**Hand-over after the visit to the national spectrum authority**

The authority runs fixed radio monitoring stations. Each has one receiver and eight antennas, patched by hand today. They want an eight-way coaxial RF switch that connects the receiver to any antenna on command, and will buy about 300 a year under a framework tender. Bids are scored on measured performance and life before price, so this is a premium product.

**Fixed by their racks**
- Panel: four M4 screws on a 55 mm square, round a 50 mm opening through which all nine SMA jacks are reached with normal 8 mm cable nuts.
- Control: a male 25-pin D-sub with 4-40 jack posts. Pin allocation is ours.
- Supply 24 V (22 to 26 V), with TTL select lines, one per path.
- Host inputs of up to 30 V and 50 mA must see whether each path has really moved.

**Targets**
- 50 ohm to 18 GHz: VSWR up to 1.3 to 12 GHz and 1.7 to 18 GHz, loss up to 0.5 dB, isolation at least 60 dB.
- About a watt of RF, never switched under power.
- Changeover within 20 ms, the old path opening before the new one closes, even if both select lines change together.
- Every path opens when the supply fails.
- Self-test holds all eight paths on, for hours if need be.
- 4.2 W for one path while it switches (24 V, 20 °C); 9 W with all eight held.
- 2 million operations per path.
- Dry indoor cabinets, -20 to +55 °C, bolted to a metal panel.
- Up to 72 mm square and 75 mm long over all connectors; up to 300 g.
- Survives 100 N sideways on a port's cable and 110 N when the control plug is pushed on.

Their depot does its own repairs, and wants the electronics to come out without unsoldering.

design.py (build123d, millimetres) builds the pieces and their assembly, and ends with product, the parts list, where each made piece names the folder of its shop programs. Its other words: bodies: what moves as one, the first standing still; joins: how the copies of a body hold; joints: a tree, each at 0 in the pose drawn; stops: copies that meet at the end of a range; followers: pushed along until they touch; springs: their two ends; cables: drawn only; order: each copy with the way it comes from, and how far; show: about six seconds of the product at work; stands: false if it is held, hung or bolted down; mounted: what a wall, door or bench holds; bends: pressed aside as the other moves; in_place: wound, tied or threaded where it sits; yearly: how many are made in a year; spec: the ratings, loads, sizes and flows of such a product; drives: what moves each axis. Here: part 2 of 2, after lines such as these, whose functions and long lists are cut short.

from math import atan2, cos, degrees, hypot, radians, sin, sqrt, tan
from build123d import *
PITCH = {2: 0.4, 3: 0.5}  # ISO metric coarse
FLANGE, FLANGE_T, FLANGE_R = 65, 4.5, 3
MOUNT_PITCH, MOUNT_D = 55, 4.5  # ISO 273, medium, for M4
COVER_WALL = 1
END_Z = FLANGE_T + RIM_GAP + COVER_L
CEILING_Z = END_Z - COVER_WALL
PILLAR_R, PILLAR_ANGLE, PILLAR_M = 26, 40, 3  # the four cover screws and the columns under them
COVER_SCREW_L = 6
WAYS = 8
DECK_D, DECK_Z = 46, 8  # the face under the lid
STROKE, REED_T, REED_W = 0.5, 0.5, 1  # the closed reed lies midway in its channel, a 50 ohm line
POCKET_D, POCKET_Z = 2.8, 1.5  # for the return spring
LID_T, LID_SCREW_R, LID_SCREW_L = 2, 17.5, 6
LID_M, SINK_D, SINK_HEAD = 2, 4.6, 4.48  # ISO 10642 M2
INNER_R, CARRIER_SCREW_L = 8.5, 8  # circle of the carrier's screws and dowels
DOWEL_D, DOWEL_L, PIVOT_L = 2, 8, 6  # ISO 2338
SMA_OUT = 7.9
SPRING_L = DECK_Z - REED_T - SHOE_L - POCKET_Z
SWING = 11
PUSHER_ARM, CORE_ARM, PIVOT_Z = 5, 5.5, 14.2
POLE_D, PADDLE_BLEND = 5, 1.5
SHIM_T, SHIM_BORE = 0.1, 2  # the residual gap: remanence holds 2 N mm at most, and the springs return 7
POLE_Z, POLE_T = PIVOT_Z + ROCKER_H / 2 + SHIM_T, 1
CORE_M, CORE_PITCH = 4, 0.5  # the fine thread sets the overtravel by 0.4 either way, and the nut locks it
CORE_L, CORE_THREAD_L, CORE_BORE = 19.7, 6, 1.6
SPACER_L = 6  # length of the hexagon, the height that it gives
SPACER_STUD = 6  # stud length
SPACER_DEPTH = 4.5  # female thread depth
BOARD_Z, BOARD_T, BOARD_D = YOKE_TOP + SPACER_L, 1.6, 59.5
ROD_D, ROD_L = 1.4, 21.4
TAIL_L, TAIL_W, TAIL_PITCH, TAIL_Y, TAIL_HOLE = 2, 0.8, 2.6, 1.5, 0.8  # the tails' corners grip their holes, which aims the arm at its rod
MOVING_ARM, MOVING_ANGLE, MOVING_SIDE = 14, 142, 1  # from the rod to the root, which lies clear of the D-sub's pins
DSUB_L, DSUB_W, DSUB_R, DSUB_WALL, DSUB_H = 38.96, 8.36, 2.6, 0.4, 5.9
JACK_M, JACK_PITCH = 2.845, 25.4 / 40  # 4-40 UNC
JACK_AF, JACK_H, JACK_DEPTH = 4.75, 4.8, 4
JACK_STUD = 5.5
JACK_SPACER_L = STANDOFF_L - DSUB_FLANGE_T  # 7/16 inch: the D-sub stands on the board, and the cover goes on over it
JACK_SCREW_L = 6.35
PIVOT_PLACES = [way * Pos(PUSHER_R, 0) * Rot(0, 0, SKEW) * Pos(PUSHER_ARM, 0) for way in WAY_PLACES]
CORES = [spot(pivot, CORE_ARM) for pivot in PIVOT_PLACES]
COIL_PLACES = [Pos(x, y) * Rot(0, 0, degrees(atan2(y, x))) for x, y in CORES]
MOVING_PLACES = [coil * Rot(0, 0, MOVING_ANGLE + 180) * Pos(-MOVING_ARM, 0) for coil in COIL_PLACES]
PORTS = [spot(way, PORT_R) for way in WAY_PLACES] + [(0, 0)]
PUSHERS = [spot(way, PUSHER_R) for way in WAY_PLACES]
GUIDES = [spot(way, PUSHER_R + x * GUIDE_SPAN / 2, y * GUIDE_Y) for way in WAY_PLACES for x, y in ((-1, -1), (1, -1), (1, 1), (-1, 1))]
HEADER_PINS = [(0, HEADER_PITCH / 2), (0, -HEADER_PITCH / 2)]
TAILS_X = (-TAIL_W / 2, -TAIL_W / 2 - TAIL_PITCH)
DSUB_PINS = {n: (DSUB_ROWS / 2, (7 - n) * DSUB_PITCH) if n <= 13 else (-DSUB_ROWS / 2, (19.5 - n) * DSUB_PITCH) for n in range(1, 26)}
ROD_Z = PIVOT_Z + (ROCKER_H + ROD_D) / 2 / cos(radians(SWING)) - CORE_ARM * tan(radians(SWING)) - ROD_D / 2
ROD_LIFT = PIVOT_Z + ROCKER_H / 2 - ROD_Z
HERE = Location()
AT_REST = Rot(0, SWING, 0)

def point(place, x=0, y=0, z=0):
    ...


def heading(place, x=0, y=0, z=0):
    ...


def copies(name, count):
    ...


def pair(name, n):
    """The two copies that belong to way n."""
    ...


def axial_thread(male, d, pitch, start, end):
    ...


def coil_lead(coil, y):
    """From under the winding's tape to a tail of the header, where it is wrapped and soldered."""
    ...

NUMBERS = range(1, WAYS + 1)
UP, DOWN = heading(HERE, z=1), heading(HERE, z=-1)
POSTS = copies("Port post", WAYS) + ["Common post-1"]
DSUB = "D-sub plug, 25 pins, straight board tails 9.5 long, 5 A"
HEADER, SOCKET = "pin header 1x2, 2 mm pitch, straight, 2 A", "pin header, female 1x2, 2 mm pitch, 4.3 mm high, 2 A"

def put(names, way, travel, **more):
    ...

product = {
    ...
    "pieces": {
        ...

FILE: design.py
        "Residual shim": {"bought": f"shim washer {SHIM_BORE} x {POLE_D} x {SHIM_T}, stainless 316, non-magnetic", "material": "stainless steel 316", "finish": "stainless steel", "grams": 0.013},
        "Dowel": {"bought": f"ISO2338 {DOWEL_D}x{DOWEL_L}"},
        "Pivot pin": {"bought": f"ISO2338 {DOWEL_D}x{PIVOT_L}"},
        "Lid screw": {"bought": f"ISO10642 M{LID_M}x{LID_SCREW_L}", "finish": "stainless steel"},
        "Carrier screw": {"bought": f"ISO7045 M{LID_M}x{CARRIER_SCREW_L}", "finish": "stainless steel"},
        "Cover screw": {"bought": f"ISO7045 M{PILLAR_M}x{COVER_SCREW_L}", "finish": "nickel"},
        "Lock nut": {"bought": f"ISO4035 M{CORE_M}x{CORE_PITCH}"},
        "Spacer": {"bought": "male-female hexagon standoff M3 x 6 + 6, 5.5 across flats, brass", "material": "brass", "finish": "brass", "grams": 1.41,
                   "threads": [axial_thread(True, PILLAR_M, PITCH[PILLAR_M], -0.75, -SPACER_STUD), axial_thread(False, PILLAR_M, PITCH[PILLAR_M], SPACER_L, SPACER_L - SPACER_DEPTH)]},
        "Coil header": {"bought": HEADER, "material": "PBT-GF30", "finish": "black plastic", "grams": 0.02},
        "Coil pin": {"bought": HEADER, "material": "brass", "finish": "gold", "grams": 0.019},
        "Coil socket": {"bought": SOCKET, "material": "PBT-GF30", "finish": "black plastic", "grams": 0.04},
        "Socket contact": {"bought": SOCKET, "material": "phosphor bronze", "finish": "gold", "grams": 0.012},
        "D-sub shell": {"bought": DSUB, "material": "steel", "finish": "nickel", "grams": 4.8},
        "D-sub insert": {"bought": DSUB, "material": "PBT-GF30", "finish": "#4a3414 plastic", "grams": 1.9},
        "D-sub pin": {"bought": DSUB, "material": "brass", "finish": "gold", "grams": 0.09},
        "Jack post": {"bought": "D-sub jack post 4-40 UNC, 4.75 across flats", "material": "brass", "finish": "nickel", "grams": 0.85,
                      "threads": [axial_thread(True, JACK_M, JACK_PITCH, 0, -JACK_STUD), axial_thread(False, JACK_M, JACK_PITCH, JACK_H, JACK_H - JACK_DEPTH)]},
        "Jack spacer": {"bought": "female-female hexagon standoff 4-40 UNC x 7/16, 3/16 across flats, aluminium", "material": "aluminium", "finish": "aluminium", "grams": 0.42,
                        "threads": [axial_thread(False, JACK_M, JACK_PITCH, 0, JACK_SPACER_L)]},
        "Jack screw": {"bought": "pan head screw 4-40 UNC x 1/4, cross recess", "material": "stainless steel", "finish": "stainless steel", "grams": 0.55,
                       "threads": [axial_thread(True, JACK_M, JACK_PITCH, 0, -JACK_SCREW_L)]},
    },
    "bodies": {
        "frame": ["RF body-1"],
        **{f"rocker {n}": [f"Rocker-{n}", f"Rocker leaf-{n}", f"Residual shim-{n}", f"Pivot pin-{n}"] for n in NUMBERS},
        **{f"reed {n}": [f"Upper pusher-{n}", f"Reed-{n}", f"Lower pusher-{n}"] for n in NUMBERS},
        **{f"rod {n}": [f"Indicator rod-{n}"] for n in NUMBERS},
    },
    # The plain SMA shells are driven to their seats by a jam-nut driver on the mating thread.
    # Shells, screws, columns and lock nuts go in with thread locker; a seated shell then holds 2.7 N m, three times a cable's nut
    "joins": [
        *[[f"Epoxy plug-{n}", part, "glue"] for n, post in enumerate(POSTS, 1) for part in (post, f"SMA shell-{n}")],
        *[[pin, "RF body-1", "press"] for pin in copies("Dowel", 2)],
        *[[f"Upper pusher-{n}", f"Lower pusher-{n}", "stake"] for n in NUMBERS],
        ["Return post-1", "Pivot carrier-1", "press"],
        *[[f"Pivot pin-{n}", f"Rocker-{n}", "press"] for n in NUMBERS],
        *[[f"Residual shim-{n}", f"Rocker-{n}", "weld"] for n in NUMBERS],  # three resistance spots, before plating
        *[[f"Rocker-{n}", f"Rocker leaf-{n}", "stake"] for n in NUMBERS],
        *[[f"Coil winding-{n}", f"Bobbin-{n}", "linked"] for n in NUMBERS],
        *[[f"Bobbin-{n}", "Yoke-1", "glue"] for n in NUMBERS],  # 150 C epoxy: it carries the coil's heat to the yoke, and leaves the core free to be set
        *[[f"Coil header-{n}", f"Bobbin-{n}", "glue"] for n in NUMBERS],
        *[[part, "Control board-1", "solder"] for name, count in (("Moving contact", WAYS), ("Fixed contact", WAYS), ("Socket contact", 2 * WAYS), ("D-sub pin", len(DSUB_PINS)))
          for part in copies(name, count)],
        ["D-sub insert-1", "D-sub shell-1", "crimp"],  # as bought
        *[[pin, f"Coil header-{n}", "press"] for n in NUMBERS for pin in pair("Coil pin", n)],  # as bought
    ],
    "joints": [
        *[{"name": f"way {n}", "type": "hinge", "on": "frame", "moves": f"rocker {n}", "at": point(pivot, z=PIVOT_Z), "axis": heading(pivot, y=-1), "range": [0, SWING]}
          for n, pivot in zip(NUMBERS, PIVOT_PLACES)],
        *[{"name": f"contact {n}", "type": "slide", "on": "frame", "moves": f"reed {n}", "at": point(HERE, x, y, DECK_Z + LID_T / 2), "axis": DOWN, "range": [0, STROKE]}
          for n, (x, y) in zip(NUMBERS, PUSHERS)],
        *[{"name": f"indicator {n}", "type": "slide", "on": "frame", "moves": f"rod {n}", "at": point(HERE, x, y, POLE_Z + CORE_L / 2), "axis": UP, "range": [0, round(ROD_LIFT, 2)]}
          for n, (x, y) in zip(NUMBERS, CORES)],
    ],
    # Pull-in, 330 ampere-turns: 3.2 N mm across the open gap and 10 N mm as the reed lands; the springs ask 0.6 and 3.
    # At 22 V with a hot coil the margin over springs and friction is least where the leaf meets the pusher.
    # Holding, about 110 ampere-turns with hot coils, however many ways are on: 12 N mm or more against 7.
    # All coils are wound alike, with the start on pin 1. Odd and even ways are fed the opposite way round, so their fluxes cancel in the return post.
    # The fixed part is the winding with its core, yoke, return post and carrier; there is no permanent magnet
    "drives": [{"joint": f"way {n}", "by": [f"Coil winding-{n}", f"Rocker-{n}"], "rated": 0.0032, "peak": 0.02, "speed": 1000, "brake": False} for n in NUMBERS],
    # the closed reed lies on the common post as well as on its port's
    "stops": [
        *[{"joint": f"way {n}", "at": 0, "between": [f"Rocker-{n}", "Cavity lid-1"]} for n in NUMBERS],
        *[{"joint": f"way {n}", "at": SWING, "between": [f"Residual shim-{n}", f"Core-{n}"]} for n in NUMBERS],
        *[{"joint": f"contact {n}", "at": 0, "between": [f"Reed-{n}", "Cavity lid-1"]} for n in NUMBERS],
        *[{"joint": f"contact {n}", "at": STROKE, "between": [f"Reed-{n}", f"Port post-{n}"]} for n in NUMBERS],
    ],
    "followers": [
        *[{"joint": f"contact {n}", "between": [f"Upper pusher-{n}", f"Rocker leaf-{n}"], "toward": -1} for n in NUMBERS],
        *[{"joint": f"indicator {n}", "between": [f"Indicator rod-{n}", f"Rocker-{n}"], "toward": -1} for n in NUMBERS],
    ],
    "bends": [
        *[[f"Rocker leaf-{n}", f"Upper pusher-{n}"] for n in NUMBERS],
        *[[f"Moving contact-{n}", f"Indicator rod-{n}"] for n in NUMBERS],
        *[[f"Fixed contact-{n}", f"Moving contact-{n}"] for n in NUMBERS],
    ],
    "springs": [
        *[{"copy": f"Return spring-{n}", "from": ["frame", point(HERE, x, y, POCKET_Z)], "to": [f"reed {n}", point(HERE, x, y, POCKET_Z + SPRING_L)]}
          for n, (x, y) in zip(NUMBERS, PUSHERS)],
        *[{"copy": f"Moving contact-{n}", "from": ["frame", point(root, TAILS_X[0], MOVING_SIDE * TAIL_Y, BOARD_Z)], "to": [f"rod {n}", point(root, MOVING_ARM, 0, ROD_Z + ROD_L)]}
          for n, root in zip(NUMBERS, MOVING_PLACES)],
    ],
    # The D-sub is soldered into the board. +24 V (22 to 26 V) comes from the host on pins 10 and 11, through fuse F1 (0.75 A) and diode D10, and returns on pins 9 and 12.
    # Coil rail: fed in full by Q9 (1.6 A) for 70 ms after each selection, 0.17 A a way; then by step-down converter U1 (11 V, 1 A) through diode D20 (2 A), 0.07 A a way.
    # Diode D19 clamps the rail to the return. All eight ways held at once take 0.3 A from the host.
    # Coil n: one lead to the rail (pin 1 on even ways, pin 2 on odd ones), one to Darlington Qn (0.5 A), through its header and socket, Zener diode Dn (43 V) across Qn; TTL select (on from 2.4 V, off to 0.8 V) on pin n.
    # Indicator n (30 V, 50 mA, fed by the host): fixed contact to pin 16 + n, moving contacts to pin 16.
    # There is no brake or stop button: without supply the springs open every way. The Zener diodes empty a coil fast, so one way breaks before the next makes.
    "cables": [coil_lead(coil, y) for coil in COIL_PLACES for _, y in HEADER_PINS],
    "order": [
        {"put": ["RF body-1"]},
        *[step for n, post in enumerate(POSTS, 1) for step in (
            {"group": f"port {n}", "steps": [{"put": [f"SMA shell-{n}"]}, put(f"Insulator-{n}", UP, 15), put(post, UP, 15), {"put": [f"Epoxy plug-{n}"], "in_place": "poured"}]},
            put(f"@port {n}", DOWN, 12))],
        put(copies("Guide pin", len(GUIDES)), UP, 8),
        put(copies("Dowel", 2), UP, 8),
        put(copies("Return spring", WAYS), UP, 12),
        *[step for n in NUMBERS for step in (
            {"group": f"reed {n}", "steps": [{"put": [f"Upper pusher-{n}"]}, put(f"Reed-{n}", DOWN, 5), put(f"Lower pusher-{n}", DOWN, 5)]},
            put(f"@reed {n}", UP, 12))],
        put("Cavity lid-1", UP, 10),
        put(copies("Lid screw", WAYS), UP, 12),
        {"group": "rockers", "steps": [
            {"put": ["Pivot carrier-1"]},
            put("Return post-1", UP, 12),
            *[step for n, pivot in zip(NUMBERS, PIVOT_PLACES) for step in (
                {"group": f"rocker {n}", "steps": [
                    {"put": [f"Rocker-{n}"]}, put(f"Residual shim-{n}", heading(pivot * AT_REST, z=1), 4), put(f"Rocker leaf-{n}", heading(pivot * AT_REST, z=-1), 4)]},
                put(f"@rocker {n}", UP, 25),
                put(f"Pivot pin-{n}", heading(pivot, y=-1), 25))]]},
        put("@rockers", UP, 10),
        put(copies("Carrier screw", 4), UP, 32),
        put(copies("Pillar", 4), UP, 32),
        {"group": "magnets", "steps": [
            {"put": ["Yoke-1"]},
            *[step for n in NUMBERS for step in (
                {"group": f"coil {n}", "steps": [
                    {"put": [f"Bobbin-{n}"]}, put([f"Coil header-{n}", *pair("Coil pin", n)], UP, 6), {"put": [f"Coil winding-{n}"], "in_place": "wound"}]},
                put(f"@coil {n}", DOWN, 20))],
            put(copies("Core", WAYS), DOWN, 22),
            put(copies("Lock nut", WAYS), UP, 6)]},
        put("@magnets", UP, 20),
        put(copies("Spacer", 4), UP, 12),
        put(copies("Indicator rod", WAYS), UP, 26),  # after the cores are set and locked
        {"group": "board", "steps": [
            {"put": ["Control board-1"]},
            *[put([f"Coil socket-{n}", *pair("Socket contact", n)], DOWN, 5) for n in NUMBERS],
            put(copies("Fixed contact", WAYS), DOWN, 5),
            put(copies("Moving contact", WAYS), DOWN, 6),
            put(copies("Jack spacer", 2), UP, 5),
            put(copies("Jack screw", 2), DOWN, 10),
            put(["D-sub shell-1", "D-sub insert-1", *copies("D-sub pin", len(DSUB_PINS))], UP, 16)]},
        put("@board", UP, 8),  # it plugs onto the coils, and pulls off again for setting the cores
        put(copies("Standoff", 4), UP, 20),
        put("Cover-1", UP, 56),
        put(copies("Jack post", 2), UP, 14),
        put(copies("Cover screw", 4), UP, 14),
    ],
    "show": [move for n in NUMBERS for move in ({"move": {f"way {n}": SWING}, "seconds": 0.4}, {"move": {f"way {n}": 0}, "seconds": 0.35})],
    "stands": False,
    "mounted": ["RF body-1"],
    "spec": {
        "size": [END_Z + SMA_OUT + DSUB_H - COVER_WALL, FLANGE, FLANGE],
        "grams": 275,
        "volts": 24,
        "watts": 4.2,
        "mates": [["RF body-1", f"holes {MOUNT_PITCH}"]],
        "loads": [  # a hand on a port's cable, and the control cable's plug going on
            {"on": "SMA shell-1", "newtons": 100, "way": heading(HERE, x=1), "at": point(HERE, *PORTS[0], -SMA_OUT)},
            {"on": "D-sub shell-1", "newtons": 110, "way": DOWN, "at": point(HERE, z=CEILING_Z)},
        ],
    },
}
